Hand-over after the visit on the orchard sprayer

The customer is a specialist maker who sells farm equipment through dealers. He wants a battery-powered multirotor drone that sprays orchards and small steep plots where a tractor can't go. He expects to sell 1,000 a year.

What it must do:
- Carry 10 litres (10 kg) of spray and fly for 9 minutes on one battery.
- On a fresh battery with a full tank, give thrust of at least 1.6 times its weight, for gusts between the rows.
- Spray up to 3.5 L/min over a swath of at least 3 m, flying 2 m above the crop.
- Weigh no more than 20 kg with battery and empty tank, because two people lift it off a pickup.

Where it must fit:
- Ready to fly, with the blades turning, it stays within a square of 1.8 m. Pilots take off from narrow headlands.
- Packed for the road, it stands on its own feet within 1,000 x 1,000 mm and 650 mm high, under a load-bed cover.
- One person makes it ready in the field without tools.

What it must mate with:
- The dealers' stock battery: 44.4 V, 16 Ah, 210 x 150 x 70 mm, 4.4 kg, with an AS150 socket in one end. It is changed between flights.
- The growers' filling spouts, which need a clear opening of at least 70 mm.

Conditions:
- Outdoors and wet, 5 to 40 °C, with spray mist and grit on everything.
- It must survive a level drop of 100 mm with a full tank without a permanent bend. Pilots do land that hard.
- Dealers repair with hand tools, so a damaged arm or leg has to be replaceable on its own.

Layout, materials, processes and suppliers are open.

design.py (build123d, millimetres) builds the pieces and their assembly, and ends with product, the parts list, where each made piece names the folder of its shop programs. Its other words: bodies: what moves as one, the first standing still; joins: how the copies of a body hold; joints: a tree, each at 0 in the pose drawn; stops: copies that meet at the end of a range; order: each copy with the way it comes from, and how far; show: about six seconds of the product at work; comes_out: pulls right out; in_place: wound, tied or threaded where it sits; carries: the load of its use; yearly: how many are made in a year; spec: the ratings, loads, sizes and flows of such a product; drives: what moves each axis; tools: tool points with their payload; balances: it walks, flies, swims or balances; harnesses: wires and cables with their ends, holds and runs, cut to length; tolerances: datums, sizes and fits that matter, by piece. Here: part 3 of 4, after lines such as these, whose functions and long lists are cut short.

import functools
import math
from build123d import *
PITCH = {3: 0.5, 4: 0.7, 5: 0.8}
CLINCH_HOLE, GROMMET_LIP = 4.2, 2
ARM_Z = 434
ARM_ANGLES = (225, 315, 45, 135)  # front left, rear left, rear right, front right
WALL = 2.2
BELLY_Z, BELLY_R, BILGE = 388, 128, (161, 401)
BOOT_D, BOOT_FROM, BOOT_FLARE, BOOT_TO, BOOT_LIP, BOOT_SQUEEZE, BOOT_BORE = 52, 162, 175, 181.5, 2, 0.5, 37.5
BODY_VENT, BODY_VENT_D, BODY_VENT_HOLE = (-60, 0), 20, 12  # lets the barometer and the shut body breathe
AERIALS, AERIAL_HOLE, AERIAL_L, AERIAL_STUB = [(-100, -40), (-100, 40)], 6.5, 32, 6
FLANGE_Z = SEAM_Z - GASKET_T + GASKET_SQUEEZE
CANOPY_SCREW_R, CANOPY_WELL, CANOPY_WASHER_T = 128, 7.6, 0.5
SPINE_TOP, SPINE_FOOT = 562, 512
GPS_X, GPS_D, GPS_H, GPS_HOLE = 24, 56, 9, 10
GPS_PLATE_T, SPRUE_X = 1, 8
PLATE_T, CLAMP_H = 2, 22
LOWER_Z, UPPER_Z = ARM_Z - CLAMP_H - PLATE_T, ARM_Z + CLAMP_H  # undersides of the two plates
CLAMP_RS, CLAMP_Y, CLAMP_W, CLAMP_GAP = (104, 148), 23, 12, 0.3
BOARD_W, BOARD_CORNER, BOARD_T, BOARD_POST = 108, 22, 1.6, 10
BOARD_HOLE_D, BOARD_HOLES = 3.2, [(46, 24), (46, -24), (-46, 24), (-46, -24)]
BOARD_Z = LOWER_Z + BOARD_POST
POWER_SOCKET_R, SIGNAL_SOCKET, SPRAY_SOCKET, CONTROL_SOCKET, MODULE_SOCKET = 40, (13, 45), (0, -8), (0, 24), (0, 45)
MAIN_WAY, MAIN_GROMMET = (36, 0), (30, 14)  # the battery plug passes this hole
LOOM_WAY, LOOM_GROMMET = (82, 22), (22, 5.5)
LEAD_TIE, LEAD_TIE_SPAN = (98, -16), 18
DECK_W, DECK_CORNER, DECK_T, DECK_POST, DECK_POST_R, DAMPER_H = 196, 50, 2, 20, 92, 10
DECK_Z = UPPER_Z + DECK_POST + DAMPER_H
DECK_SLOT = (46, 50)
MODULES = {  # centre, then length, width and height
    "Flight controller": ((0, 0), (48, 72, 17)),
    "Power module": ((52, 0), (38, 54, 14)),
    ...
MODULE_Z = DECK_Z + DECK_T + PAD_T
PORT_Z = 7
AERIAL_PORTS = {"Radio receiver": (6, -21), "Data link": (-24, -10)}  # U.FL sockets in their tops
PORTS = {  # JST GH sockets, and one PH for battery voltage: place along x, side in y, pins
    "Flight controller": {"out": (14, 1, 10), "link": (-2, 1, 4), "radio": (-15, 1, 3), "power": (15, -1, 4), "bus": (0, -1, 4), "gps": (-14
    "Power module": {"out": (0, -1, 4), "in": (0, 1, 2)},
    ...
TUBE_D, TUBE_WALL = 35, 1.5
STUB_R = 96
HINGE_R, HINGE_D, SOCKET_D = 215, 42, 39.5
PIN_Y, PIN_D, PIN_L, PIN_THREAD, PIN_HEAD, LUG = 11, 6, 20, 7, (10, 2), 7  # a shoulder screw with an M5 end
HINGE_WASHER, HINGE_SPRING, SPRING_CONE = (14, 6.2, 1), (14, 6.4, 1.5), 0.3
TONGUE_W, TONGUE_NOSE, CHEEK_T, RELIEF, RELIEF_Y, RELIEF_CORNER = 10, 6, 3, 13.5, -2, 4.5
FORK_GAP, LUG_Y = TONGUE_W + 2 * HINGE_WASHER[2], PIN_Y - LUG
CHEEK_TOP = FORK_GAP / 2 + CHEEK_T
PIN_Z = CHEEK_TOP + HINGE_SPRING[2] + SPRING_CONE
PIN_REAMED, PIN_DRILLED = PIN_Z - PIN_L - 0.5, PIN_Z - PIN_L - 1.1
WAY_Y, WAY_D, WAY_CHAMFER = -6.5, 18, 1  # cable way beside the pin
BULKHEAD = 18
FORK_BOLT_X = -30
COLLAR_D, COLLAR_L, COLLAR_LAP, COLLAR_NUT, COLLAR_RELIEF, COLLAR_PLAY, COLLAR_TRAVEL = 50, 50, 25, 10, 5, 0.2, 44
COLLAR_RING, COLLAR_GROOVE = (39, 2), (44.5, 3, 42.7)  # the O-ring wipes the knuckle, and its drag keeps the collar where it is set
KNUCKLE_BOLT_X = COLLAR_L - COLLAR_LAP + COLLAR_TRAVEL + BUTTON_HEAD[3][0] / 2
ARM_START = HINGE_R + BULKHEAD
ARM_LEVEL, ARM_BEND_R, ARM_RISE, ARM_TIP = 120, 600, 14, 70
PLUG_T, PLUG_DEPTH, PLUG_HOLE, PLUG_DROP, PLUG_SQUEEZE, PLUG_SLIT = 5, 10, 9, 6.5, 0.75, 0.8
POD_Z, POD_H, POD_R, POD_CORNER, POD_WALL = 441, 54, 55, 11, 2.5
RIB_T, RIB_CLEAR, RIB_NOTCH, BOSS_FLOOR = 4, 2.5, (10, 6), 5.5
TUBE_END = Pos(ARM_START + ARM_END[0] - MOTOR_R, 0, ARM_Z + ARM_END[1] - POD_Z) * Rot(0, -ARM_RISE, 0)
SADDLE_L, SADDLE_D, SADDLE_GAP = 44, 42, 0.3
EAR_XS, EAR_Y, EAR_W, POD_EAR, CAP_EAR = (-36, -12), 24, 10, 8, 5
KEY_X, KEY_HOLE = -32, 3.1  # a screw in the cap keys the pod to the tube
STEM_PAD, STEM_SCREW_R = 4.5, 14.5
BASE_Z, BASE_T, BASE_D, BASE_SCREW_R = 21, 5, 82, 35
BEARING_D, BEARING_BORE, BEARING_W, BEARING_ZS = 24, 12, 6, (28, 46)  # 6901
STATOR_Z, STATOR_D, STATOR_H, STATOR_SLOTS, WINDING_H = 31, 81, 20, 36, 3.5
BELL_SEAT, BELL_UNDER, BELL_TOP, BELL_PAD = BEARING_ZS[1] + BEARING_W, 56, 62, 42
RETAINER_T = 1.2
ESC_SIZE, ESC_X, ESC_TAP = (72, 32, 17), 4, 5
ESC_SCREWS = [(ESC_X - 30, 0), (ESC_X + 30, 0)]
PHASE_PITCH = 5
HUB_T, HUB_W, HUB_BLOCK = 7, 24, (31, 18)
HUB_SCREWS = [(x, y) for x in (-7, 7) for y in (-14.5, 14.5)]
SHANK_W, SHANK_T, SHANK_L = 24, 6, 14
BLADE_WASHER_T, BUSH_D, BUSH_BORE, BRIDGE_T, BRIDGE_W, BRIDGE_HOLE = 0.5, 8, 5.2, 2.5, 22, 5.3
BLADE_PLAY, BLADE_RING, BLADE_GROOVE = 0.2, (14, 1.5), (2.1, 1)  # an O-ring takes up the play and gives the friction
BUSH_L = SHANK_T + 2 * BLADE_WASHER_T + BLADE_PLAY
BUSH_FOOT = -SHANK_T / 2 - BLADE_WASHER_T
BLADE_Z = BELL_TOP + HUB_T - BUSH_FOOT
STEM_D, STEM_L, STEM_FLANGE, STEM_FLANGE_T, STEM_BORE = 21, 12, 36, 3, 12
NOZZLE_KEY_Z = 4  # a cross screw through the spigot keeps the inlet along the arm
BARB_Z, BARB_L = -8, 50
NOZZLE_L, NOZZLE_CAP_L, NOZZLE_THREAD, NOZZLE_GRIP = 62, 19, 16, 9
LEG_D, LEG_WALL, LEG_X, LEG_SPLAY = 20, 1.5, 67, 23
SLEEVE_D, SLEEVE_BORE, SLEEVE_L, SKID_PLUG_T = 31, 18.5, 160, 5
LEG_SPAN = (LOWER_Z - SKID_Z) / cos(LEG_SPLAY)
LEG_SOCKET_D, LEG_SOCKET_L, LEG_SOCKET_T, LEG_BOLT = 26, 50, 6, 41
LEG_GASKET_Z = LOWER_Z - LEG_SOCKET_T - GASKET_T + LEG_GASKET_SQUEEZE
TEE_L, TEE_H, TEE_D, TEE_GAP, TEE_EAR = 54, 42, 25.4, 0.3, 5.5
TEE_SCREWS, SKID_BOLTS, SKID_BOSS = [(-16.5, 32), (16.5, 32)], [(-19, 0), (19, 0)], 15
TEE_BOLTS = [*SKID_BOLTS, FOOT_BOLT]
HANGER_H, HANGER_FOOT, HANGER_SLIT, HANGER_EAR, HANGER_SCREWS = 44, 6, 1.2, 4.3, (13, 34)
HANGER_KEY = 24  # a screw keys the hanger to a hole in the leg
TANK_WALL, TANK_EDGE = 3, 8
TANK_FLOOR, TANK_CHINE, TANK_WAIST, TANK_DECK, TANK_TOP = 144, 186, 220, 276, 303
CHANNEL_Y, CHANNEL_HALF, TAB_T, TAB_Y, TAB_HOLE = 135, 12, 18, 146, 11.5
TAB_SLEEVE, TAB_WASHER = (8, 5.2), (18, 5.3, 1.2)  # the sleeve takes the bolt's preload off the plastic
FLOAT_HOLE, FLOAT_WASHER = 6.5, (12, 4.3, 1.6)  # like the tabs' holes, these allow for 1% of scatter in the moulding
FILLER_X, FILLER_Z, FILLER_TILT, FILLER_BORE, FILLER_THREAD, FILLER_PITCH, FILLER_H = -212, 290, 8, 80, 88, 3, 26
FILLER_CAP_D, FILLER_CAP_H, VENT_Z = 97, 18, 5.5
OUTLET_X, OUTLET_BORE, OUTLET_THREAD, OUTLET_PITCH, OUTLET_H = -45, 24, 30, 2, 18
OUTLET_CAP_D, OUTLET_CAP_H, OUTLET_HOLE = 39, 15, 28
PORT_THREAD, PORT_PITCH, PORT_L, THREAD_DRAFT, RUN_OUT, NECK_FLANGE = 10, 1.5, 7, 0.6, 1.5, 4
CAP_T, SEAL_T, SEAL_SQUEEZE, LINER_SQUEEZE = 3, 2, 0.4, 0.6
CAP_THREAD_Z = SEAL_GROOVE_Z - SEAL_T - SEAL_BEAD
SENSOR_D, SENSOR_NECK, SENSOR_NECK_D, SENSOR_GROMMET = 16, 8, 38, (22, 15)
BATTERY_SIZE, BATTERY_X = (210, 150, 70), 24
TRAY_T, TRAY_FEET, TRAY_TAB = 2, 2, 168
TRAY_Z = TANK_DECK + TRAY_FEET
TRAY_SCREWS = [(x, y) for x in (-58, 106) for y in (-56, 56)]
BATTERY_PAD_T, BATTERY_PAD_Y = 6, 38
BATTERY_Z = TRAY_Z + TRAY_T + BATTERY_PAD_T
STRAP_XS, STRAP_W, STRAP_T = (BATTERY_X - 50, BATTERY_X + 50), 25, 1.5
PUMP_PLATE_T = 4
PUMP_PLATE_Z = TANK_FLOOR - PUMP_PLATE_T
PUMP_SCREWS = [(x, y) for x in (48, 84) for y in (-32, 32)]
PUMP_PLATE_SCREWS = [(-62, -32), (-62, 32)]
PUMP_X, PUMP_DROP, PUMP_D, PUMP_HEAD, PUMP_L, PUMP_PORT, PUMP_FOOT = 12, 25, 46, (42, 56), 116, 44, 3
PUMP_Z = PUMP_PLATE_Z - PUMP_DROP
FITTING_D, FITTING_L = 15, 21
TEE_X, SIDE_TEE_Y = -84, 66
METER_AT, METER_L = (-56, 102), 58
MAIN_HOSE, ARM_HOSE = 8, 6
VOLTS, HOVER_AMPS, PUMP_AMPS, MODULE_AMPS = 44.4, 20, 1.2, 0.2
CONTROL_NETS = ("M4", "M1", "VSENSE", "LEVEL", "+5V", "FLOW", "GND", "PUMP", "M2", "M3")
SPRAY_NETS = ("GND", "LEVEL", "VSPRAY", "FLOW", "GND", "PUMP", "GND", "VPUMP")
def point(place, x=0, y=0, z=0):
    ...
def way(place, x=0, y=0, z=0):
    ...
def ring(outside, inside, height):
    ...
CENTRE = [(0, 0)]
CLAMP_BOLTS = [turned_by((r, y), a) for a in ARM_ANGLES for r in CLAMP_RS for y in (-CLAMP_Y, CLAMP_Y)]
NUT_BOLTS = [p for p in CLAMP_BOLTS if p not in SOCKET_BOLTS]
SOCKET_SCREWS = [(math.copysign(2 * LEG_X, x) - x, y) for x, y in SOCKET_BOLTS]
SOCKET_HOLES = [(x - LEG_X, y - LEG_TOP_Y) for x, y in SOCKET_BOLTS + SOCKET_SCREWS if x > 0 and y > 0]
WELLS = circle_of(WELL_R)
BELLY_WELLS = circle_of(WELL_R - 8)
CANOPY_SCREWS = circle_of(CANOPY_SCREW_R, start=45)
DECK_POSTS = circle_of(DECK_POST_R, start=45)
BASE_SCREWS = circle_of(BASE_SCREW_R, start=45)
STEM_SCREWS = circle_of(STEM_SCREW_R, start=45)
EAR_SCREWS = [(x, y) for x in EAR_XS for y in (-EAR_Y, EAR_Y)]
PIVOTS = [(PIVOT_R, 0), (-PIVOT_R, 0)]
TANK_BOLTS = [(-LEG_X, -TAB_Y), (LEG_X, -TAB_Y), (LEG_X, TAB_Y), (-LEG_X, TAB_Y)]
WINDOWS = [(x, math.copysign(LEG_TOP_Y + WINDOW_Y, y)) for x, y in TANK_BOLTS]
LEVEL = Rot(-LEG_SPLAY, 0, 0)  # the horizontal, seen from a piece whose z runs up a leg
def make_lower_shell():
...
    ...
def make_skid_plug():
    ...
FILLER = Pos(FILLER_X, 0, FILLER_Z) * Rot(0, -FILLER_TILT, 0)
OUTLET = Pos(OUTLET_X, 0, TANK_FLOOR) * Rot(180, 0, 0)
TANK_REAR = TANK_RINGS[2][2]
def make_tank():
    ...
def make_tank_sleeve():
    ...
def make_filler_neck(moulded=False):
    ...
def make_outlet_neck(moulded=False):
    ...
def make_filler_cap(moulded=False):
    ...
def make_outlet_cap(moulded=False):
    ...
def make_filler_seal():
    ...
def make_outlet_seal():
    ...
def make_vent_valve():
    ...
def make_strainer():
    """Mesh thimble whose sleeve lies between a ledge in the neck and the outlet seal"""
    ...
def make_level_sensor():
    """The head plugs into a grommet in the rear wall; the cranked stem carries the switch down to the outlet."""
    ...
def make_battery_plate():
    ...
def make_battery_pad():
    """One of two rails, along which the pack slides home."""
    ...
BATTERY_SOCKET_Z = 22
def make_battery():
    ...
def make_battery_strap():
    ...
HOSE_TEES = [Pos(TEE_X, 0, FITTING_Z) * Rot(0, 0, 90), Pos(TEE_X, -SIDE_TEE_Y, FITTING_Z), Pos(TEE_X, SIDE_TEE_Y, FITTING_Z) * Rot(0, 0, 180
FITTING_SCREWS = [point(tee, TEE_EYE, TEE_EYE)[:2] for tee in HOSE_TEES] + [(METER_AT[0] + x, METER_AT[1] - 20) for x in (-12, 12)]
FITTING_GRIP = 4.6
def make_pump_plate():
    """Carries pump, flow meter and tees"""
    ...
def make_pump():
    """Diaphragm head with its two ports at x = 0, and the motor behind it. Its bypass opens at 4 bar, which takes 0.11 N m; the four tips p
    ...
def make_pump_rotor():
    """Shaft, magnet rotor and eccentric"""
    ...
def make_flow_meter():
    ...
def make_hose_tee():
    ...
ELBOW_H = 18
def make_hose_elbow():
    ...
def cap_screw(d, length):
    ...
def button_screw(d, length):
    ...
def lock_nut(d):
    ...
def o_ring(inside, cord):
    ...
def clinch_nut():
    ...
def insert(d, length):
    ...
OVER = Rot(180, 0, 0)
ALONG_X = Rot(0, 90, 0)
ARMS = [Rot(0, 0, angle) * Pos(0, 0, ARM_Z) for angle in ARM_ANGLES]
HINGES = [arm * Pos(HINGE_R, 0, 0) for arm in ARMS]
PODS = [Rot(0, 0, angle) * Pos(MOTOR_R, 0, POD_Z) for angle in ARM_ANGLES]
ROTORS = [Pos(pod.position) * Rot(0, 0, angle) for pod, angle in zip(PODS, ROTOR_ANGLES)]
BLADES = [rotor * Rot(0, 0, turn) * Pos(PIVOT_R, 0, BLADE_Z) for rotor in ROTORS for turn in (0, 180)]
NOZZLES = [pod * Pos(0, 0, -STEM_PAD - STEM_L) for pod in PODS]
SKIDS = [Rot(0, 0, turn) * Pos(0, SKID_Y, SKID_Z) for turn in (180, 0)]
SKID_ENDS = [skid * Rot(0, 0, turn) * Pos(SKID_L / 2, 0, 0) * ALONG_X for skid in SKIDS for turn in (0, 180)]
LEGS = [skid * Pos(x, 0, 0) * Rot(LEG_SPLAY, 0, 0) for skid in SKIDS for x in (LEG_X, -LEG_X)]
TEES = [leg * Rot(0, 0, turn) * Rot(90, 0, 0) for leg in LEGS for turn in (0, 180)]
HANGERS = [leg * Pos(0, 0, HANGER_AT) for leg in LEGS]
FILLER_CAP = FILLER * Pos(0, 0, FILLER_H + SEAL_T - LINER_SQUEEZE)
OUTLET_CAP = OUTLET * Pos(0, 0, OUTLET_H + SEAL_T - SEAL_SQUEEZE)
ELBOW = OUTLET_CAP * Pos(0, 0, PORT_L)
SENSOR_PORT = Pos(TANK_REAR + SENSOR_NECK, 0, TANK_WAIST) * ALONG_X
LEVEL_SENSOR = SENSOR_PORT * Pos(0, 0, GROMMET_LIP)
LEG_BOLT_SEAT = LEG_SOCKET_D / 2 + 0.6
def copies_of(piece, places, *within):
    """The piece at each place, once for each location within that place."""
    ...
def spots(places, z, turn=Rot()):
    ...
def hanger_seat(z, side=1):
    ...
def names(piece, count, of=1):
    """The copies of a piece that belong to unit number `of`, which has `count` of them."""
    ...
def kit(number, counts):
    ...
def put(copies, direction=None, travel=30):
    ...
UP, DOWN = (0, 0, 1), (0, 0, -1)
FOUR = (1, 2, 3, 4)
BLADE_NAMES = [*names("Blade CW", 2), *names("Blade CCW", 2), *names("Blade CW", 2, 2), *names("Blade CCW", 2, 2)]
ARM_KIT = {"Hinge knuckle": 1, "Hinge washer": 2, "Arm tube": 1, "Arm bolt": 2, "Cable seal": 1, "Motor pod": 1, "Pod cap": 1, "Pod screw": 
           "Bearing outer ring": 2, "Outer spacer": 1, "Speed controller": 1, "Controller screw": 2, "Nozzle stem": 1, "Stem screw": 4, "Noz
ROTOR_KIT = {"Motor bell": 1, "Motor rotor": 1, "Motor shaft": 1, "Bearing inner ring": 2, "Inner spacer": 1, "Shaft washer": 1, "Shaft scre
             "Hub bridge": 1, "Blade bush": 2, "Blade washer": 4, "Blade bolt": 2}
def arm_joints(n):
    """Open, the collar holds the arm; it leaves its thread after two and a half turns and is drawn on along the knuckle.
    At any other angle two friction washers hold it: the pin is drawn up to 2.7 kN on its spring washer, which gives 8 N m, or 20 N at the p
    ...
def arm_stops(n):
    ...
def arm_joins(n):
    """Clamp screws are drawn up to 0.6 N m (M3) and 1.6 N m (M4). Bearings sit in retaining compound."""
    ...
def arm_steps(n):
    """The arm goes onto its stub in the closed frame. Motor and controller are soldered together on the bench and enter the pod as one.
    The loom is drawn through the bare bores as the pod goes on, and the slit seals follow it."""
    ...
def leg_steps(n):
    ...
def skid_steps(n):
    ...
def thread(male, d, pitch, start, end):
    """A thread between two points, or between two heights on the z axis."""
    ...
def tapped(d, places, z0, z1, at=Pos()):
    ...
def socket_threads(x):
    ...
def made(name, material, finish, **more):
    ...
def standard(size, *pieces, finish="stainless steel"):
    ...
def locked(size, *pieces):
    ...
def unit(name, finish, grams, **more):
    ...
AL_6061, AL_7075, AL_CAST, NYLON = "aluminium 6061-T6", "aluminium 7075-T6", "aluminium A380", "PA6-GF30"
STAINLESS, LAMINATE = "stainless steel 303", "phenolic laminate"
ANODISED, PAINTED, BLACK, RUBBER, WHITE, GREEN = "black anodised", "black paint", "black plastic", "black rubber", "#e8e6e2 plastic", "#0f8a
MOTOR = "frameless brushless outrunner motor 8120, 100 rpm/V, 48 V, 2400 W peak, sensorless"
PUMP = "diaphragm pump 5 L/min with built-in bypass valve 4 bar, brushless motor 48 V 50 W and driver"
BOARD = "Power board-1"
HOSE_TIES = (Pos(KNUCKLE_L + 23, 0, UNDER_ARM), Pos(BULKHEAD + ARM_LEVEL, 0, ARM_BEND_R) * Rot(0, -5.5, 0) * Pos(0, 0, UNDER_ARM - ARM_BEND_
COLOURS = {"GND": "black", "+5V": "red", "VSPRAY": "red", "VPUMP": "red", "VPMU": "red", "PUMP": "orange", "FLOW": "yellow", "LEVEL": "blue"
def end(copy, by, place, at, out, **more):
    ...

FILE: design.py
def arm_loom(n):
    arm, pod, esc, line = ARMS[n - 1], PODS[n - 1], f"Speed controller-{n}", f"M{n}"
    inner, height = ESC_X - ESC_SIZE[0] / 2, POD_WALL + ESC_SIZE[2] - 3
    plugged = {"board": BOARD, "after": f"Cable seal-{n + 4}", "fitted_in_place": True, "keyed": "reaches only its own socket"}
    return {
        "name": f"Arm loom {n}", "after": f"@pod {n}",
        "ends": {
            "power": {**plugged, "ref": f"J{n + 1}"},
            "signal": {**plugged, "ref": f"J{n + 5}"},
            "esc": end(esc, "lead", pod, (inner, 0, height), (-1, 0, 0), row=way(pod, y=1), pitch=PHASE_PITCH),
        },
        "holds": {
            "fork": {"at": point(arm, STUB_R - 12.5, 0, PLUG_DROP), "along": way(arm, 1)},
            "root": {"by": f"Cable seal-{n + 4}", "at": point(arm, STUB_R + 1 + PLUG_T / 2, 0, PLUG_DROP), "along": way(arm, 1), "after": f"Cable seal-{n + 4}"},
            "tip": {"by": f"Cable seal-{n}", "at": point(pod * TUBE_END, PLUG_T / 2 - PLUG_DEPTH, 0, -PLUG_DROP), "along": way(pod * TUBE_END, 1), "after": f"Cable seal-{n}"},
        },
        "runs": [
            ["power", 78, point(arm, POWER_SOCKET_R + 12, 0, 34), "fork"],
            ["signal", 64, "fork"],
            ["fork", 16, "root"],
            {"via": ["root", 496, point(arm, HINGE_R - 2 * BULKHEAD, WAY_Y), point(arm, HINGE_R, WAY_Y), point(arm, HINGE_R + 2 * BULKHEAD, WAY_Y), point(arm, ARM_START + ARM_LEVEL), point(pod * TUBE_END, -ARM_TIP), "tip"], "cover": "braid"},
            ["tip", 34, "esc"],
        ],
        "wires": [["VBAT", "power.2", "esc.1", "AWG12 silicone red", HOVER_AMPS], ["GND", "power.1", "esc.2", "AWG12 silicone black", HOVER_AMPS]],
        "cables": [{"kind": "2x0.14 screened robot cable", "d": 2.6, "from": "signal", "to": "esc", "cores": [[line, "1", "3", "white", 0.01], ["GND", "2", "4", "black", 0.01]]}],
    }


def phase_leads(n):
    pod = PODS[n - 1]
    row = {"row": way(pod, 1), "pitch": PHASE_PITCH}
    return {
        "name": f"Phase leads {n}", "after": f"Speed controller-{n}",
        "ends": {
            "stator": end(f"Motor stator-{n}", "lead", pod, (0, 35.5, STATOR_Z - WINDING_H), DOWN, **row),
            "esc": end(f"Speed controller-{n}", "solder", pod, (0, ESC_SIZE[1] / 2, POD_WALL + ESC_SIZE[2] / 2), (0, 1, 0), **row),
        },
        "runs": [["stator", 29, "esc"]],
        "wires": [[f"{phase}{n}", f"stator.{k + 1}", f"esc.{k + 1}", f"AWG14 silicone {colour}", 22] for k, (phase, colour) in enumerate(zip("UVW", ("orange", "yellow", "blue")))],
    }


def battery_lead():
    rear, height, amps = BATTERY_X + BATTERY_SIZE[0] / 2, BATTERY_Z + BATTERY_SOCKET_Z, 4 * HOVER_AMPS + PUMP_AMPS + MODULE_AMPS
    return {
        "name": "Battery lead", "after": BOARD,
        "ends": {
            "board": {"board": BOARD, "ref": "J1", "out": DOWN},
            "plug": end("Battery-1", "AS150", Pos(), (rear + 6, 0, height), (1, 0, 0), row=(0, -1, 0), after="Battery-1", fitted_in_place=True),
        },
        "holds": {
            "belly": {"by": "Main grommet-1", "at": (*MAIN_WAY, BELLY_Z + WALL / 2), "along": DOWN, "after": "@belly"},
            "relief": {"tie": "Lower shell-1", "at": (*LEAD_TIE, BELLY_Z - 7.4), "along": (1, 0, 0), "after": "@belly"},
        },
        "runs": [["board", 32, "belly", 82, (58, -6, BELLY_Z - 21), "relief", 168, (rear + 30, -10, BELLY_Z - 14), (rear + 66, 0, height + 30), "plug"]],
        "wires": [["VBAT", "board.1", "plug.1", "AWG6 silicone red", amps], ["GND", "board.2", "plug.2", "AWG6 silicone black", amps]],
    }


def tank_plug(side, mate):
    """One half of the sealed pair at which the tank parts from the body; its adhesive clip is left off"""
    return end("Tank-1", "Deutsch 8", Pos(), (36, 114, TANK_TOP + 8.2), (side, 0, 0), row=(0, 1, 0), mates=mate)


def spray_wires(first, far):
    return [[net, f"{first}.{k + 1}", pin, f"AWG22 silicone {COLOURS[net]}", PUMP_AMPS if k > 5 else 0.02] for k, (net, pin) in enumerate(zip(SPRAY_NETS, far))]


def spray_lead():
    return {
        "name": "Spray lead", "after": "Tank bolt-4",
        "ends": {"board": {"board": BOARD, "ref": "J10", "fitted_in_place": True}, "plug": tank_plug(-1, "Tank loom.plug")},
        "holds": {name: {"by": f"Loom grommet-{k}", "at": (*LOOM_WAY, z + WALL / 2), "along": DOWN} for name, k, z in (("plate", 2, LOWER_Z), ("belly", 1, BELLY_Z))},
        "runs": [{"via": ["board", 128, (30, 0, 452), (74, 18, 440), "plate", LOWER_Z - BELLY_Z, "belly", 205, (62, 40, 370), (4, 90, 364), (-12, 110, 332), "plug"], "cover": "braid"}],
        "wires": spray_wires("board", [f"plug.{k + 1}" for k in range(len(SPRAY_NETS))]),
    }


def tank_loom():
    wall, motor = TANK_REAR + 3, PUMP_X + PUMP_L - PUMP_HEAD[0] / 2
    return {
        "name": "Tank loom", "after": "Battery plate screw-4",
        "ends": {
            "plug": tank_plug(1, "Spray lead.plug"),
            "level": end("Level sensor-1", "lead", LEVEL_SENSOR, (0, 0, 18), UP, row=(0, 1, 0), pitch=1.8),
            "pump": end("Pump-1", "lead", Pos(), (motor, 12, PUMP_Z), (1, 0, 0), row=(0, 1, 0), pitch=1.8),
            "meter": end("Flow meter-1", "lead", Pos(*METER_AT, PUMP_Z), (17, 0, 17), (1, 0, 0), row=(0, 1, 0), pitch=1.8),
        },
        "holds": {
            "top": {"by": "tape", "on": "Tank-1", "at": (100, 112, TANK_TOP + 3.1), "along": (1, 0, 0)},
            "high": {"by": "tape", "on": "Tank-1", "at": (wall - 2, 40, TANK_WAIST + 38), "along": (0, -0.6, -0.8)},
            "sensor": {"at": (wall + 2, 28, TANK_WAIST + 18), "along": DOWN},
            "low": {"by": "tape", "on": "Tank-1", "at": (wall - 1.5, 28, TANK_CHINE + 10), "along": DOWN},
            "fork": {"at": (wall - 10, 28, TANK_FLOOR + 16), "along": (-0.5, 0, -0.87)},
            "floor": {"by": "tape", "on": "Tank-1", "at": (80, 52, TANK_FLOOR - 2), "along": (-1, 0, 0)},
        },
        "runs": [
            {"via": ["plug", 39, "top", 128, (138, 102, 296), (150, 78, 272), "high", 26, "sensor"], "cover": "braid"},
            ["sensor", 85, (wall + 30, 24, TANK_WAIST - 4), (wall + 42, 8, TANK_WAIST - 2), "level"],
            ["sensor", 43, "low", 38, "fork", 65, "pump"],
            ["fork", 75, "floor", 138, "meter"],
        ],
        "wires": spray_wires("plug", ("level.2", "level.1", "meter.1", "meter.2", "meter.3", "pump.3", "pump.2", "pump.1")),
    }


def port(module, socket, **more):
    x, side, pins = PORTS[module][socket]
    centre, (_, width, _) = MODULES[module]
    return end(f"{module}-1", f"JST {'PH' if pins == 2 else 'GH'} {pins}", Pos(*centre, MODULE_Z), (x, side * width / 2, PORT_Z), (0, side, 0), row=(1, 0, 0), keyed="labelled sleeve", **more)


def patch_lead(name, first, second, nets, amps, *course):
    """Pin to pin between two sockets; amps is what its supply pair carries."""
    return {
        "name": name, "after": "Data link-1", "ends": {"a": first, "b": second},
        "runs": [{"via": ["a", *course, "b"], "cover": "twisted"}],
        "wires": [[net, f"a.{k + 1}", f"b.{k + 1}", f"AWG28 silicone {COLOURS.get(net, 'white')}", amps if net in ("+5V", "VPMU", "GND") else 0.01] for k, net in enumerate(nets)],
    }


def avionics_leads():
    controller, level, (x, y) = "Flight controller", MODULE_Z + PORT_Z, DECK_SLOT
    antenna = end("GPS antenna-1", "lead", Pos(), (GPS_X, 0, SPINE_TOP + GPS_PLATE_T), DOWN, row=(1, 0, 0), pitch=1.1)
    return [
        patch_lead("Controller lead", port(controller, "out"), {"board": BOARD, "ref": "J12"}, CONTROL_NETS, 0.05, 125, (26, y + 4, level + 2), (x - 6, y, DECK_Z), (16, 32, DECK_Z - 24)),
        patch_lead("Module feed", port("Power module", "in"), {"board": BOARD, "ref": "J11"}, ("VPMU", "GND"), MODULE_AMPS, 115, (x + 6, y, DECK_Z), (x - 14, y + 8, DECK_Z - 16), (6, 50, DECK_Z - 30)),
        patch_lead("Controller supply", port("Power module", "out"), port(controller, "power"), ("+5V", "+5V", "GND", "GND"), 0.6, 65, (36, -54, level)),
        patch_lead("Receiver lead", port(controller, "radio"), port("Radio receiver", "out"), ("+5V", "SBUS", "GND"), 0.15, 65, (-32, 54, level)),
        patch_lead("Link lead", port(controller, "link"), port("Data link", "out"), ("+5V", "TX", "RX", "GND"), 0.2, 24),
        patch_lead("Bus lead", port(controller, "bus"), port("Bus hub", "out"), ("+5V", "CANH", "CANL", "GND"), 0.06, 24),
        patch_lead("Antenna lead", port(controller, "gps", fitted_in_place=True), antenna, ("+5V", "GPS TX", "GPS RX", "SCL", "SDA", "GND"), 0.1, 170, (-26, -56, level + 8), (-40, -30, level + 22), (-10, 0, level + 26), (GPS_X, 0, SPINE_TOP - 14)),
    ]


def aerial_leads():
    """From the belly up through both plates and a slot of the deck."""
    leads = []
    for k, ((module, socket), (x, y)) in enumerate(zip(AERIAL_PORTS.items(), AERIALS)):
        (centre, size), side = MODULES[module], math.copysign(1, y)
        plug = end(f"{module}-1", "U.FL", Pos(*centre, MODULE_Z), (*socket, size[2]), UP, exit=(0, -1, 0) if side < 0 else (-1, 0, 0), keyed="reaches only its own socket")
        leads.append({
            "name": f"Aerial lead {k + 1}", "after": "Data link-1",
            "ends": {"aerial": end(f"Aerial-{k + 1}", "lead", Pos(), (x, y, BELLY_Z + AERIAL_STUB), UP), "plug": plug},
            "holds": {"plate": {"by": "tape", "on": "Lower plate-1", "at": (-68, side * 28, LOWER_Z + PLATE_T + 0.7), "along": (0, side, 0)}},
            "runs": [["aerial", 75, (x + 12, y / 2, LOWER_Z - 8), (-72, side * 8, LOWER_Z), "plate", 125, (-62, side * 36, ARM_Z), (-56, side * 42, UPPER_Z + 14), (-DECK_SLOT[0], side * DECK_SLOT[1], DECK_Z), "plug"]],
            "cables": [{"kind": "coax 1.13 black", "d": 1.13, "from": "aerial", "to": "plug"}],
        })
    return leads


def hose(name, d, first, second, *course, after="Fitting screw-5", **holds):
    kind = {MAIN_HOSE: "PU hose 8x5", ARM_HOSE: "PU hose 6x4"}[d]
    return {"name": name, "after": after, "ends": {"a": first, "b": second}, "holds": holds, "runs": [["a", *course, "b"]], "cables": [{"kind": f"{kind} clear", "d": d, "from": "a", "to": "b"}]}


def tee_port(k, x=0, y=0):
    return end(f"Hose tee-{k}", "fitting", HOSE_TEES[k - 1], (x * FITTING_L, y * FITTING_L), (x, y))


def tank_hoses():
    """Outlet, pump, flow meter, middle tee, side tees. The side tees are pushed onto their cross hoses before they are screwed down."""
    outlet = end("Hose elbow-1", "fitting", ELBOW, (0, FITTING_L, ELBOW_H), (0, 1))
    pump = [end("Pump-1", "fitting", Pos(PUMP_X, 0, PUMP_Z), (0, side * PUMP_PORT), (0, side)) for side in (-1, 1)]
    meter = [end("Flow meter-1", "fitting", Pos(*METER_AT, PUMP_Z), (side * METER_L / 2,), (side,)) for side in (1, -1)]
    return [
        hose("Suction hose", MAIN_HOSE, outlet, pump[0], 132, (-16, -76, PUMP_Z - 8)),
        hose("Pressure hose", MAIN_HOSE, pump[1], meter[0], 80),
        hose("Metered hose", MAIN_HOSE, meter[1], tee_port(1, y=1), 172, (-148, 52, PUMP_Z)),
        hose("Left cross hose", MAIN_HOSE, tee_port(1, x=-1), tee_port(2, y=1), SIDE_TEE_Y - 2 * FITTING_L, after="Hose tee-2"),
        hose("Right cross hose", MAIN_HOSE, tee_port(1, x=1), tee_port(3, y=1), SIDE_TEE_Y - 2 * FITTING_L, after="Hose tee-3"),
    ]


def arm_hose(n):
    """From a side tee up past the tank, with slack that lets the arm fold, and under the arm to its nozzle; the rear ones are tied to a leg."""
    hinge, pod, leg = HINGES[n - 1], PODS[n - 1], LEGS[n - 1]
    aft, side = (math.copysign(1, v) for v in point(hinge)[:2])
    ties = {name: {"tie": f"Arm tube-{n}", "at": point(place), "along": way(place, 1)} for name, place in (("inner", hinge * HOSE_TIES[0]), ("middle", hinge * HOSE_TIES[1]), ("outer", pod * HOSE_TIES[2]))}
    if aft > 0:
        ties["leg"] = {"tie": f"Leg-{n}", "at": point(leg, -side * (LEG_D + ARM_HOSE + 0.4) / 2, 0, HANGER_AT + HANGER_H + 16), "along": way(leg, z=1)}
        rise = [255, (4, side * 88, 142), (40, side * 144, 178), (46, side * 176, TANK_WAIST), "leg", 275, (66, side * 168, 336), point(hinge, 10, 0, -50)]
    else:
        rise = [448, (-146, side * 130, 156), (-146, side * 165, 230), (-128, side * 168, 336), point(hinge, 36, 0, -52)]
    nozzle = end(f"Nozzle body-{n}", "fitting", NOZZLES[n - 1], (-BARB_L, 0, BARB_Z), (-1,))
    return hose(f"Arm hose {n}", ARM_HOSE, tee_port(2 if side < 0 else 3, x=-aft * side), nozzle, *rise, "inner", 97, "middle", 96, "outer", 75, after="Tank bolt-4", **ties)


HARNESSES = [*(lay(n) for lay in (arm_loom, phase_leads, arm_hose) for n in FOUR), battery_lead(), spray_lead(), tank_loom(), *avionics_leads(), *aerial_leads(), *tank_hoses()]


if __name__ == "__main__":
    assembly = Compound(children=[
        Pos(0, 0, LOWER_Z) * make_lower_plate(),  # Lower plate-1
        Pos(0, 0, UPPER_Z) * make_upper_plate(),  # Upper plate-1
        *copies_of(make_root_clamp(), ARMS, *[Pos(r, 0, 0) * turn for r in CLAMP_RS for turn in (OVER, Rot())]),  # Root clamp
        *copies_of(cap_screw(4, 55), spots(CLAMP_BOLTS, UPPER_Z + PLATE_T)),  # Clamp bolt
        *copies_of(lock_nut(4), spots(NUT_BOLTS, LOWER_Z, OVER)),  # Clamp nut
        *copies_of(clinch_nut(), spots(BELLY_WELLS, LOWER_Z + PLATE_T) + spots(WELLS, UPPER_Z, OVER)),  # Clinch nut
        Pos() * make_lower_shell(),  # Lower shell-1
        Pos() * make_upper_shell(),  # Upper shell-1
        *copies_of(make_seam_seal(), [Rot(0, 0, angle + 45) for angle in ARM_ANGLES]),  # Seam seal
        *copies_of(make_arm_boot(), ARMS, Pos(BOOT_FROM, 0, 0) * ALONG_X),  # Arm boot
        *copies_of(make_leg_gasket(), spots(WINDOWS, LEG_GASKET_Z)),  # Leg gasket
        Pos(*BODY_VENT, BELLY_Z + WALL) * make_body_vent(),  # Body vent-1
        *copies_of(make_aerial(), spots(AERIALS, BELLY_Z)),  # Aerial
        *copies_of(button_screw(3, 8), spots(BELLY_WELLS, LOWER_Z - WALL, OVER) + spots(WELLS, UPPER_Z + PLATE_T + WALL)),  # Shell screw
        *copies_of(insert(3, 5), spots(CANOPY_SCREWS, FLANGE_Z)),  # Shell insert
        Pos(0, 0, FLANGE_Z) * make_canopy_gasket(),  # Canopy gasket-1
        Pos() * make_canopy(),  # Canopy-1
        *copies_of(ring(7, 3.2, CANOPY_WASHER_T), spots(CANOPY_SCREWS, FLANGE_Z + WALL)),  # Canopy washer
        *copies_of(button_screw(3, 8), spots(CANOPY_SCREWS, FLANGE_Z + WALL + CANOPY_WASHER_T)),  # Canopy screw
        Pos(0, 0, SPINE_TOP) * make_antenna_plate(),  # Antenna plate-1
        Pos(GPS_X, 0, SPINE_TOP + GPS_PLATE_T) * make_gps_antenna(),  # GPS antenna-1
        Pos(*MAIN_WAY, BELLY_Z) * make_grommet(*MAIN_GROMMET, WALL),  # Main grommet-1
        Pos(*LOOM_WAY, BELLY_Z) * make_grommet(*LOOM_GROMMET, WALL),  # Loom grommet-1
        Pos(*LOOM_WAY, LOWER_Z) * make_grommet(*LOOM_GROMMET, WALL),  # Loom grommet-2
        *copies_of(ring(CLINCH_HOLE, 3, BOARD_POST), spots(BOARD_HOLES, LOWER_Z)),  # Board standoff
        Pos(0, 0, BOARD_Z) * make_power_board(),  # Power board-1
        *copies_of(button_screw(3, 6), spots(BOARD_HOLES, BOARD_Z + BOARD_T)),  # Board screw
        *copies_of(ring(CLINCH_HOLE, 3, DECK_POST), spots(DECK_POSTS, UPPER_Z)),  # Deck standoff
        *copies_of(make_deck_damper(), spots(DECK_POSTS, UPPER_Z + DECK_POST)),  # Deck damper
        Pos(0, 0, DECK_Z) * make_avionics_deck(),  # Avionics deck-1
        *copies_of(button_screw(3, 6), spots(DECK_POSTS, DECK_Z + DECK_T)),  # Deck screw
        *copies_of(make_module_pad(), spots([at for at, _ in MODULES.values()], DECK_Z + DECK_T)),  # Module pad
        Pos(*MODULES["Flight controller"][0], MODULE_Z) * make_module("Flight controller"),  # Flight controller-1
        Pos(*MODULES["Power module"][0], MODULE_Z) * make_module("Power module"),  # Power module-1
        Pos(*MODULES["Radio receiver"][0], MODULE_Z) * make_module("Radio receiver"),  # Radio receiver-1
        Pos(*MODULES["Bus hub"][0], MODULE_Z) * make_module("Bus hub"),  # Bus hub-1
        Pos(*MODULES["Data link"][0], MODULE_Z) * make_module("Data link"),  # Data link-1

        *copies_of(make_arm_stub(), ARMS, Pos(STUB_R, 0, 0)),  # Arm stub
        *copies_of(make_hinge_fork(), HINGES),  # Hinge fork
        *copies_of(button_screw(3, 4), HINGES, *[turn * Pos(FORK_BOLT_X, 0, SOCKET_D / 2) for turn in (OVER, Rot())]),  # Stub bolt
        *copies_of(make_hinge_pin(), HINGES, Pos(0, PIN_Y, PIN_Z)),  # Hinge pin
        *copies_of(make_hinge_spring(), HINGES, Pos(0, PIN_Y, CHEEK_TOP)),  # Hinge spring
        *copies_of(ring(*HINGE_WASHER), HINGES, Pos(0, PIN_Y, -FORK_GAP / 2), Pos(0, PIN_Y, TONGUE_W / 2)),  # Hinge washer

        *copies_of(make_hinge_knuckle(), HINGES),  # Hinge knuckle
        *copies_of(o_ring(*COLLAR_RING), HINGES, Pos(COLLAR_GROOVE[0] + COLLAR_GROOVE[1] / 2 - COLLAR_LAP, 0, 0) * ALONG_X),  # Collar O-ring
        *copies_of(make_lock_collar(), HINGES, Pos(-COLLAR_LAP, 0, 0)),  # Lock collar
        *copies_of(make_arm_tube(), HINGES, Pos(BULKHEAD, 0, 0)),  # Arm tube
        *copies_of(button_screw(3, 4), HINGES, *[turn * Pos(KNUCKLE_BOLT_X, 0, SOCKET_D / 2) for turn in (OVER, Rot())]),  # Arm bolt
        *copies_of(make_cable_seal(), [pod * TUBE_END * Pos(-PLUG_DEPTH, 0, 0) for pod in PODS] + [arm * Pos(STUB_R + 1, 0, 0) * OVER for arm in ARMS], ALONG_X),  # Cable seal

        *copies_of(make_motor_pod(), PODS),  # Motor pod
        *copies_of(make_pod_cap(), PODS),  # Pod cap
        *copies_of(cap_screw(3, 12), PODS, *[TUBE_END * spot for spot in spots(EAR_SCREWS, SADDLE_GAP + CAP_EAR)]),  # Pod screw
        *copies_of(button_screw(3, 5), PODS, TUBE_END * Pos(KEY_X, 0, SADDLE_D / 2)),  # Key screw
        *copies_of(make_motor_base(), PODS),  # Motor base
        *copies_of(cap_screw(4, 10), PODS, *spots(BASE_SCREWS, BASE_Z - BOSS_FLOOR, OVER)),  # Motor screw
        *copies_of(make_speed_controller(), PODS, Pos(ESC_X, 0, POD_WALL)),  # Speed controller
        *copies_of(button_screw(3, 6), PODS, *spots(ESC_SCREWS, 0, OVER)),  # Controller screw
        *copies_of(make_motor_stator(), PODS),  # Motor stator
        *copies_of(ring(BEARING_D, 16.4, BEARING_W), PODS, *[Pos(0, 0, z) for z in BEARING_ZS]),  # Bearing outer ring
        *copies_of(make_outer_spacer(), PODS, Pos(0, 0, BEARING_ZS[0] + BEARING_W)),  # Outer spacer
        *copies_of(ring(15.8, BEARING_BORE, BEARING_W), ROTORS, *[Pos(0, 0, z) for z in BEARING_ZS]),  # Bearing inner ring
        *copies_of(make_inner_spacer(), ROTORS, Pos(0, 0, BEARING_ZS[0] + BEARING_W)),  # Inner spacer
        *copies_of(make_motor_shaft(), ROTORS),  # Motor shaft
        *copies_of(ring(15, 5.3, RETAINER_T), ROTORS, Pos(0, 0, BEARING_ZS[0] - RETAINER_T)),  # Shaft washer
        *copies_of(button_screw(5, 10), ROTORS, Pos(0, 0, BEARING_ZS[0] - RETAINER_T) * OVER),  # Shaft screw
        *copies_of(make_motor_bell(), ROTORS),  # Motor bell
        *copies_of(make_motor_rotor(), ROTORS),  # Motor rotor

        *copies_of(make_propeller_hub(), ROTORS, Pos(0, 0, BELL_TOP)),  # Propeller hub
        *copies_of(cap_screw(3, 12), ROTORS, *spots(HUB_SCREWS, BELL_TOP + HUB_T)),  # Hub screw
        *copies_of(make_blade_bush(), BLADES, Pos(0, 0, BUSH_FOOT)),  # Blade bush
        *copies_of(make_blade_washer(), BLADES, Pos(0, 0, BUSH_FOOT), Pos(0, 0, SHANK_T / 2 + BLADE_PLAY)),  # Blade washer
        *copies_of(o_ring(*BLADE_RING), BLADES, Pos(0, 0, (SHANK_T + BLADE_PLAY - BLADE_GROOVE[1]) / 2)),  # Blade O-ring
        *copies_of(make_blade_ccw(), BLADES[2:4] + BLADES[6:8]),  # Blade CCW
        *copies_of(make_blade_cw(), BLADES[0:2] + BLADES[4:6]),  # Blade CW
        *copies_of(make_hub_bridge(), ROTORS, Pos(0, 0, BLADE_Z + BUSH_FOOT + BUSH_L)),  # Hub bridge
        *copies_of(cap_screw(5, 16), BLADES, Pos(0, 0, BUSH_FOOT + BUSH_L + BRIDGE_T)),  # Blade bolt

        *copies_of(make_nozzle_stem(), PODS, Pos(0, 0, -STEM_PAD)),  # Nozzle stem
        *copies_of(button_screw(3, 8), PODS, *spots(STEM_SCREWS, -STEM_PAD - STEM_FLANGE_T, OVER)),  # Stem screw
        *copies_of(make_nozzle_body(), NOZZLES),  # Nozzle body
        *copies_of(cap_screw(3, 12), NOZZLES, Pos(STEM_D / 2, 0, NOZZLE_KEY_Z) * ALONG_X),  # Nozzle screw
        *copies_of(make_nozzle_tip(), [Pos(point(nozzle, z=-NOZZLE_L)) for nozzle in NOZZLES]),  # Nozzle tip
        *copies_of(make_nozzle_cap(), NOZZLES, Pos(0, 0, NOZZLE_GRIP - NOZZLE_L)),  # Nozzle cap

        *copies_of(make_leg_socket(), LEGS, Pos(0, 0, LEG_SPAN)),  # Leg socket
        *copies_of(button_screw(4, 8), spots(SOCKET_SCREWS, LOWER_Z + PLATE_T)),  # Socket screw
        *copies_of(make_leg(), LEGS),  # Leg
        *copies_of(cap_screw(4, 35), LEGS, Pos(LEG_BOLT_SEAT, 0, LEG_SPAN - LEG_BOLT) * ALONG_X),  # Leg bolt
        *copies_of(lock_nut(4), LEGS, Pos(-LEG_BOLT_SEAT, 0, LEG_SPAN - LEG_BOLT) * Rot(0, -90, 0)),  # Leg nut
        *copies_of(make_tank_hanger(), HANGERS),  # Tank hanger
        *copies_of(button_screw(3, 5), HANGERS, Pos(HANGER_KEY_SEAT, 0, HANGER_KEY) * ALONG_X),  # Hanger key screw
        *copies_of(cap_screw(3, 16), HANGERS, *[hanger_seat(z) for z in HANGER_SCREWS]),  # Hanger screw
        *copies_of(lock_nut(3), HANGERS, *[hanger_seat(z, -1) for z in HANGER_SCREWS]),  # Hanger nut
        *copies_of(make_tee_half(), TEES),  # Tee half
        *copies_of(cap_screw(3, 16), TEES[1::2], *spots(TEE_SCREWS, TEE_EAR)),  # Tee screw
        *copies_of(cap_screw(3, 35), TEES[1::2], *spots(TEE_BOLTS, SKID_BOSS)),  # Skid bolt
        *copies_of(lock_nut(3), TEES[1::2], *spots(TEE_SCREWS, -TEE_EAR, OVER), *spots(TEE_BOLTS, -SKID_BOSS, OVER)),  # Tee nut
        *copies_of(make_skid(), SKIDS, Rot(90 + LEG_SPLAY, 0, 0)),  # Skid
        *copies_of(make_skid_sleeve(), SKID_ENDS, Pos(0, 0, -SLEEVE_L)),  # Skid sleeve
        *copies_of(make_skid_plug(), SKID_ENDS),  # Skid plug

        Pos() * make_tank(),  # Tank-1
        *copies_of(make_tank_sleeve(), spots(TANK_BOLTS, TANK_WAIST - TAB_T / 2)),  # Tank sleeve
        *copies_of(ring(*TAB_WASHER), spots(TANK_BOLTS, TANK_WAIST - TAB_T / 2, OVER)),  # Tank washer
        *copies_of(cap_screw(5, 25), spots(TANK_BOLTS, TANK_WAIST - TAB_T / 2 - TAB_WASHER[2], OVER)),  # Tank bolt
        *copies_of(insert(4, 5), spots(TRAY_SCREWS, TANK_DECK) + spots(PUMP_SCREWS + PUMP_PLATE_SCREWS, TANK_FLOOR, OVER)),  # Tank insert
        FILLER * make_filler_neck(),  # Filler neck-1
        FILLER_CAP * Pos(0, 0, -SEAL_T) * make_filler_seal(),  # Filler seal-1
        FILLER_CAP * make_filler_cap(),  # Filler cap-1
        FILLER_CAP * Pos(0, 0, VENT_Z) * make_vent_valve(),  # Vent valve-1
        OUTLET * make_outlet_neck(),  # Outlet neck-1
        OUTLET * make_strainer(),  # Strainer-1
        OUTLET_CAP * Pos(0, 0, -SEAL_T) * make_outlet_seal(),  # Outlet seal-1
        OUTLET_CAP * make_outlet_cap(),  # Outlet cap-1
        ELBOW * make_hose_elbow(),  # Hose elbow-1
        SENSOR_PORT * Pos(0, 0, -TANK_WALL) * make_grommet(*SENSOR_GROMMET, TANK_WALL, 1.5),  # Sensor grommet-1
        LEVEL_SENSOR * make_level_sensor(),  # Level sensor-1
        Pos(0, 0, PUMP_PLATE_Z) * make_pump_plate(),  # Pump plate-1
        *copies_of(ring(*FLOAT_WASHER), spots(PUMP_PLATE_SCREWS, PUMP_PLATE_Z, OVER)),  # Pump plate washer
        *copies_of(button_screw(4, 10), spots(PUMP_PLATE_SCREWS, PUMP_PLATE_Z - FLOAT_WASHER[2], OVER)),  # Pump plate screw
        Pos(PUMP_X, 0, PUMP_Z) * make_pump(),  # Pump-1
        Pos(PUMP_X, 0, PUMP_Z) * make_pump_rotor(),  # Pump shaft-1
        *copies_of(cap_screw(4, 12), spots(PUMP_SCREWS, PUMP_PLATE_Z - PUMP_FOOT, OVER)),  # Pump screw
        Pos(*METER_AT, PUMP_Z) * make_flow_meter(),  # Flow meter-1
        *copies_of(make_hose_tee(), HOSE_TEES),  # Hose tee
        *copies_of(button_screw(3, 8), spots(FITTING_SCREWS, PUMP_PLATE_Z - FITTING_GRIP, OVER)),  # Fitting screw

        *copies_of(ring(12, 4.3, TRAY_FEET), spots(TRAY_SCREWS, TANK_DECK)),  # Battery plate spacer
        Pos(0, 0, TRAY_Z) * make_battery_plate(),  # Battery plate-1
        *copies_of(ring(*FLOAT_WASHER), spots(TRAY_SCREWS, TRAY_Z + TRAY_T)),  # Battery plate washer
        *copies_of(button_screw(4, 10), spots(TRAY_SCREWS, TRAY_Z + TRAY_T + FLOAT_WASHER[2])),  # Battery plate screw
        *copies_of(make_battery_pad(), [Pos(BATTERY_X + 3, side * BATTERY_PAD_Y, TRAY_Z + TRAY_T) for side in (-1, 1)]),  # Battery pad
        Pos(BATTERY_X, 0, BATTERY_Z) * make_battery(),  # Battery-1
        *copies_of(make_battery_strap(), [Pos(x, 0, TRAY_Z) for x in STRAP_XS]),  # Battery strap
    ])

product = {
    "name": "Agricultural spraying quadcopter drone, 10 L",
    "yearly": 1000,
    "pieces": {
        **made("Lower plate", AL_6061, ANODISED),
        **made("Upper plate", AL_6061, ANODISED),
        **made("Root clamp", AL_CAST, PAINTED),
        **made("Lower shell", NYLON, BLACK),
        **made("Upper shell", NYLON, BLACK),
        **made("Canopy", "ASA", "#d8101e plastic"),
        **made("Canopy gasket", "foam", "black foam"),  # closed-cell EPDM
        **made("Leg gasket", "foam", "black foam"),  # closed-cell EPDM
        **made("Arm boot", "rubber EPDM", RUBBER),
        **made("Antenna plate", AL_6061, "dark grey paint"),
        **made("Power board", "FR4", BLACK),
        **made("Avionics deck", LAMINATE, BLACK),
        **made("Module pad", "foam", "grey foam"),
        **made("Arm stub", AL_6061, ANODISED),
        **made("Hinge fork", AL_7075, ANODISED, threads=[*tapped(5, [(0, PIN_Y)], PIN_DRILLED, PIN_DRILLED - PIN_THREAD), *socket_threads(FORK_BOLT_X)]),
        **made("Hinge knuckle", AL_7075, ANODISED, threads=socket_threads(KNUCKLE_BOLT_X)),
        **made("Lock collar", AL_7075, ANODISED),
        **made("Arm tube", AL_6061, ANODISED),
        **made("Cable seal", "rubber EPDM", RUBBER),
        **made("Motor pod", AL_CAST, PAINTED, threads=tapped(3, STEM_SCREWS, -STEM_PAD, POD_WALL) + tapped(3, EAR_SCREWS, -SADDLE_GAP, -SADDLE_GAP - POD_EAR, TUBE_END)),
        **made("Pod cap", AL_CAST, PAINTED, threads=tapped(3, [(KEY_X, 0)], SADDLE_D / 2, TUBE_D / 2, TUBE_END)),
        **made("Motor base", AL_6061, ANODISED, threads=tapped(4, BASE_SCREWS, BASE_Z, BASE_Z + BASE_T)),
        **made("Motor bell", AL_6061, ANODISED, threads=tapped(3, HUB_SCREWS, BELL_TOP, BELL_UNDER)),
        **made("Motor shaft", STAINLESS, "stainless steel", threads=tapped(5, CENTRE, SHAFT_END, SHAFT_END + SHAFT_TAP)),
        **made("Inner spacer", STAINLESS, "stainless steel"),
        **made("Outer spacer", AL_6061, ANODISED),
        **made("Propeller hub", AL_7075, ANODISED, threads=tapped(5, PIVOTS, HUB_T, 0)),
        **made("Hub bridge", AL_7075, ANODISED),
        **made("Blade bush", STAINLESS, "stainless steel"),
        **made("Blade CCW", NYLON, "#2a2c31 plastic"),
        **made("Blade CW", NYLON, "#2a2c31 plastic"),
        **made("Nozzle stem", AL_6061, ANODISED, threads=tapped(3, CENTRE, STEM_D / 2, STEM_BORE / 2, Pos(0, 0, NOZZLE_KEY_Z - STEM_L) * ALONG_X)),
        **made("Leg socket", AL_CAST, PAINTED, threads=tapped(4, SOCKET_HOLES, 0, -LEG_SOCKET_T, LEVEL)),
        **made("Leg", AL_7075, ANODISED),
        **made("Tank hanger", AL_CAST, PAINTED, threads=tapped(5, [(0, -HANGER_REACH)], 0, HANGER_FOOT, LEVEL) + tapped(3, CENTRE, HANGER_KEY_SEAT, LEG_D / 2, Pos(0, 0, HANGER_KEY) * ALONG_X)),
        **made("Tee half", NYLON, BLACK),
        **made("Skid", AL_7075, ANODISED),
        **made("Skid sleeve", "foam", "black foam"),
        **made("Skid plug", "rubber EPDM", RUBBER),
        **made("Tank", "HDPE", WHITE),
        **made("Tank sleeve", STAINLESS, "stainless steel"),
        **made("Filler neck", "HDPE", WHITE, threads=[thread(True, FILLER_THREAD, FILLER_PITCH, FILLER_H, NECK_FLANGE + RUN_OUT * FILLER_PITCH)]),
        **made("Filler cap", "PP", BLACK, threads=[thread(False, FILLER_THREAD, FILLER_PITCH, CAP_T - FILLER_CAP_H, CAP_THREAD_Z - FILLER_PITCH), thread(False, PORT_THREAD, PORT_PITCH, VENT_Z, 0)]),
        **made("Filler seal", "foam", "white foam"),  # closed-cell polyethylene
        **made("Outlet neck", "HDPE", WHITE, threads=[thread(True, OUTLET_THREAD, OUTLET_PITCH, OUTLET_H, NECK_FLANGE + RUN_OUT * OUTLET_PITCH)]),
        **made("Outlet cap", "PP", BLACK, threads=[thread(False, OUTLET_THREAD, OUTLET_PITCH, CAP_T - OUTLET_CAP_H, CAP_THREAD_Z - OUTLET_PITCH), thread(False, PORT_THREAD, PORT_PITCH, PORT_L, 0)]),
        **made("Outlet seal", "rubber FKM", RUBBER),
        **made("Pump plate", AL_6061, ANODISED, threads=tapped(3, FITTING_SCREWS, 0, PUMP_PLATE_T)),
        **made("Battery plate", LAMINATE, BLACK),
        **made("Battery pad", "rubber EPDM", RUBBER),

        "Motor stator": unit(MOTOR, "copper", 380),
        "Motor rotor": unit(MOTOR, PAINTED, 170),
        "Speed controller": unit("potted brushless speed controller (ESC) 80 A, 6 to 14 cells, with aluminium sole", PAINTED, 85, threads=tapped(3, [(x - ESC_X, y) for x, y in ESC_SCREWS], 0, ESC_TAP)),
        "Battery": unit("lithium polymer battery 12S 44.4 V 16 Ah in a hard case, with protection board, thermistor and AS150 socket", "#77787c plastic", 4400),
        "Battery strap": unit("hook-and-loop strap 25 mm", "black fabric", 15, material="fabric"),
        "Flight controller": unit("flight controller with IMU and barometer, 5 V 3 W", PAINTED, 85),
        "Power module": unit("power module (PMU), 12 to 60 V in, 5 V 3 A out", PAINTED, 40),
        "Radio receiver": unit("radio receiver 2.4 GHz, 5 V 0.7 W", "dark grey plastic", 20),
        "Bus hub": unit("CAN hub, 5 V 0.3 W", BLACK, 25),
        "Data link": unit("RTK data link, 5 V 1 W", "dark grey plastic", 40),
        "GPS antenna": unit("GNSS receiver with antenna and compass, 5 V 0.5 W", "white plastic", 35),
        "Deck damper": unit("silicone vibration mount 10 x 10, M3 male and female", RUBBER, 2, threads=[thread(True, 3, PITCH[3], 0, -5), thread(False, 3, PITCH[3], DAMPER_H, DAMPER_H - 5)]),
        "Main grommet": unit("split grommet {} x {}".format(*MAIN_GROMMET), RUBBER, 3, material="rubber EPDM"),
        "Loom grommet": unit("split grommet {} x {}".format(*LOOM_GROMMET), RUBBER, 3, material="rubber EPDM"),
        "Pump": unit(PUMP, BLACK, 300),
        "Pump shaft": unit(PUMP, "steel", 80),
        "Flow meter": unit("turbine flow meter 0.3 to 6 L/min, 5 V, push-in 8 mm", BLACK, 35, material="acetal (POM)"),
        "Hose tee": unit("push-in tee with mounting eye, 8 mm, with reducers to 6 mm", BLACK, 10, material="acetal (POM)"),  # only the two side tees carry reducers
        "Hose elbow": unit("push-in swivel elbow M10 with sealing ring, to 8 mm", BLACK, 12, material="acetal (POM)", threads=[thread(True, PORT_THREAD, PORT_PITCH, 0, -7)]),
        "Vent valve": unit("tank vent valve M10 with sealing ring", BLACK, 2, material="PP", threads=[thread(True, PORT_THREAD, PORT_PITCH, 0, -7)]),
        "Strainer": unit("suction strainer, 50 mesh", "blue plastic", 3, material="PP"),
        "Level sensor": unit("push-in liquid level switch, 5 V, with cranked stainless stem 170 mm", BLACK, 30, material="PP"),
        "Sensor grommet": unit("tank grommet {} x {}".format(*SENSOR_GROMMET), RUBBER, 4, material="rubber FKM"),
        "Seam seal": unit("self-adhesive EPDM sponge seal, T-section 10 x 4, cut to 225", "black foam", 2, material="foam"),
        "Body vent": unit("self-adhesive ePTFE membrane vent 20", BLACK, 0.1),
        "Aerial": unit("stub aerial with snap-in sealing foot and U.FL lead", RUBBER, 5, material="TPE"),
        "Nozzle body": unit("spray nozzle body with anti-drip valve, push-in 6 mm, spigot 12", BLACK, 38, material="acetal (POM)", threads=[thread(True, NOZZLE_THREAD, 1.5, 10 - NOZZLE_L, -NOZZLE_L)]),
        "Nozzle cap": unit("winged nozzle cap M16 x 1.5", GREEN, 6, material="acetal (POM)", threads=[thread(False, NOZZLE_THREAD, 1.5, 0, -10)]),
        "Nozzle tip": unit("flat-fan spray tip 110-025 with seal", GREEN, 2, material="acetal (POM)"),
        "Blade washer": unit("PTFE shim washer 22 x 8.3 x 0.5", "white plastic", 0.4, material="PTFE"),
        "Shaft washer": unit("large washer ISO 7093 size 5", "stainless steel", 1.5),
        "Tank washer": unit("mudguard washer {} x {} x {}".format(*TAB_WASHER), "stainless steel", 2.2),
        "Battery plate spacer": unit(f"spacer 12 x 4.3 x {TRAY_FEET}", BLACK, 0.4, material="PA6"),
        **standard("BEARING 6901", "Bearing outer ring", "Bearing inner ring"),
        "Hinge pin": unit("low-head shoulder screw 6 x 20, M5, hardened stainless, with thread lock", "stainless steel", 6.5, threads=[thread(True, 5, PITCH[5], -PIN_L, -PIN_L - PIN_THREAD)]),
        "Hinge spring": unit("conical spring washer DIN 6796 size 6, stainless", "stainless steel", 1.4),
        "Hinge washer": unit("friction washer {} x {} x {}".format(*HINGE_WASHER), "brown plastic", 0.2, material=LAMINATE),
        **standard("ORING {}x{}".format(*BLADE_RING), "Blade O-ring", finish=RUBBER),
        **standard("ORING {}x{}".format(*COLLAR_RING), "Collar O-ring", finish=RUBBER),
        **standard("NYLON M3", "Canopy washer", finish="white plastic"),
        **{piece: unit("thick washer DIN 7349 size 4", "stainless steel", 1.2) for piece in ("Pump plate washer", "Battery plate washer")},
        **locked("ISO4762 M3x12", "Pod screw", "Hub screw", "Nozzle screw"),
        **standard("ISO4762 M3x16", "Hanger screw", "Tee screw"),
        **standard("ISO4762 M3x35", "Skid bolt"),
        **locked("ISO4762 M4x10", "Motor screw"),
        **locked("ISO4762 M4x12", "Pump screw"),
        **standard("ISO4762 M4x35", "Leg bolt"),
        **locked("ISO4762 M4x55", "Clamp bolt"),
        **locked("ISO4762 M5x25", "Tank bolt"),
        **locked("ISO4762 M5x16", "Blade bolt"),
        **locked("ISO7380 M3x4", "Stub bolt", "Arm bolt"),
        **locked("ISO7380 M3x5", "Key screw", "Hanger key screw"),
        **locked("ISO7380 M3x6", "Board screw", "Deck screw", "Controller screw"),
        **locked("ISO7380 M3x8", "Stem screw", "Fitting screw"),
        **standard("ISO7380 M3x8 with nylon patch", "Shell screw", "Canopy screw"),
        **locked("ISO7380 M4x8", "Socket screw"),
        **locked("ISO7380 M4x10", "Battery plate screw", "Pump plate screw"),
        **locked("ISO7380 M5x10", "Shaft screw"),
        **standard("ISO10511 M3", "Tee nut", "Hanger nut"),
        **standard("ISO10511 M4", "Clamp nut", "Leg nut"),
        **standard("CLINCH M3", "Clinch nut"),
        **standard(f"STANDOFF M3x{BOARD_POST}", "Board standoff"),
        **standard(f"STANDOFF M3x{DECK_POST}", "Deck standoff"),
        **standard("INSERT M3x5", "Shell insert", finish="brass"),
        **standard("INSERT M4x5", "Tank insert", finish="brass"),
    },
    "bodies": {
        "frame": ["Lower plate-1"],
        **{f"arm {n}": kit(n, ARM_KIT) for n in FOUR},
        **{f"collar {n}": [f"Lock collar-{n}", f"Collar O-ring-{n}"] for n in FOUR},
        **{f"rotor {n}": kit(n, ROTOR_KIT) for n in FOUR},
        **{f"blade {k + 1}": [name, f"Blade O-ring-{k + 1}"] for k, name in enumerate(BLADE_NAMES)},
        "pump shaft": ["Pump shaft-1"],
        "filler cap": ["Filler cap-1", "Filler seal-1", "Vent valve-1"],
    },
    "joins": [
        *[join for n in FOUR for join in arm_joins(n)],
        *[[name, "Lower plate-1", "press"] for name in names("Clinch nut", 4) + names("Board standoff", 4)],
        *[[name, "Upper plate-1", "press"] for name in names("Clinch nut", 4, 2) + names("Deck standoff", 4)],
        *[[name, "Upper shell-1", "press"] for name in names("Shell insert", 4)],  # knurled and heat-set
        *[[name, "Tank-1", "press"] for name in names("Tank insert", 10)],  # knurled and heat-set
        *[[pad, other, "glue"] for pad, module in zip(names("Module pad", 5), MODULES) for other in ("Avionics deck-1", f"{module}-1")],
        *[[pad, "Battery plate-1", "glue"] for pad in names("Battery pad", 2)],
        *[[strap, "Battery-1", "tie"] for strap in names("Battery strap", 2)],  # drawn tight through a buckle and closed by hook and loop
        ["Canopy gasket-1", "Upper shell-1", "glue"], ["Antenna plate-1", "Canopy-1", "glue"], ["GPS antenna-1", "Antenna plate-1", "glue"],
        ["Main grommet-1", "Lower shell-1", "snap"], ["Loom grommet-1", "Lower shell-1", "snap"], ["Loom grommet-2", "Lower plate-1", "snap"],
        *[[aerial, "Lower shell-1", "snap"] for aerial in names("Aerial", 2)], ["Body vent-1", "Lower shell-1", "glue"],
        ["Filler seal-1", "Filler cap-1", "snap"], ["Outlet seal-1", "Outlet cap-1", "snap"],
        ["Sensor grommet-1", "Tank-1", "snap"], ["Level sensor-1", "Sensor grommet-1", "press"],
        ["Filler neck-1", "Tank-1", "weld"], ["Outlet neck-1", "Tank-1", "weld"],  # hot-plate welds
    ],
    "joints": [
        *[joint for n in FOUR for joint in arm_joints(n)],
        {"name": "pump", "type": "hinge", "on": "frame", "moves": "pump shaft", "at": (PUMP_X + 30, 0, PUMP_Z), "axis": (1, 0, 0)},
        {"name": "filler", "type": "screw", "on": "frame", "moves": "filler cap", "at": point(FILLER_CAP), "axis": way(FILLER, z=1), "pitch": FILLER_PITCH, "range": [0, 1440], "comes_out": True},
    ],
    "stops": [stop for n in FOUR for stop in arm_stops(n)],
    "drives": [  # hover takes 68 N and 2.6 N m a rotor at 3000 rpm with a full tank, 43 N and 1.6 N m with an empty one; a fresh pack gives 4000 rpm, 123 N and 4.7 N m
        *[{"joint": f"rotor {n}", "by": [f"Motor stator-{n}", f"Motor rotor-{n}"], "rated": 2.5, "peak": 5, "speed": 24000} for n in FOUR],
        {"joint": "pump", "by": ["Pump-1", "Pump shaft-1"], "rated": 0.12, "peak": 0.25, "speed": 18000},
    ],
    "tools": [{"on": "Tank-1", "at": (0, 0, TANK_WAIST), "payload_kg": 10}],
    "balances": True,
    "carries": [{"on": ["Tank-1"], "newtons": 100}],
    "harnesses": HARNESSES,
    "order": [
        put("Lower plate-1"), put(names("Clinch nut", 4), UP), put(names("Board standoff", 4), DOWN), put(names("Leg socket", 4), DOWN), put(names("Socket screw", 8), UP),
        put("Loom grommet-2", UP), put("Power board-1", UP), put(names("Board screw", 4), UP), put(names("Root clamp", 16)[::2], UP),
        put(names("Arm stub", 4), UP), put(names("Root clamp", 16)[1::2], UP),
        {"group": "upper plate", "steps": [put("Upper plate-1"), put(names("Clinch nut", 4, 2), DOWN), put(names("Deck standoff", 4), DOWN)]},
        put("@upper plate", UP, 40), put(names("Clamp bolt", 16), UP, 70), put(names("Clamp nut", 8), DOWN, 15), put(names("Deck damper", 4), UP),
        *[step for n in FOUR for step in arm_steps(n)],
        {"group": "belly", "steps": [put("Lower shell-1"), put(["Main grommet-1", "Loom grommet-1", *names("Aerial", 2)], DOWN), put(["Body vent-1", *names("Leg gasket", 4), *names("Seam seal", 4)], UP)]},
        put("@belly", DOWN, 90), put(names("Shell screw", 4), DOWN, 40),
        *[step for n in FOUR for step in leg_steps(n)],
        *skid_steps(1), *skid_steps(2),
        {"group": "outlet cap", "steps": [put("Outlet cap-1"), put("Outlet seal-1", UP), put("Hose elbow-1", DOWN)]},
        {"group": "battery plate", "steps": [put("Battery plate-1"), put(names("Battery pad", 2), UP), {"put": names("Battery strap", 2), "in_place": "threaded"}]},
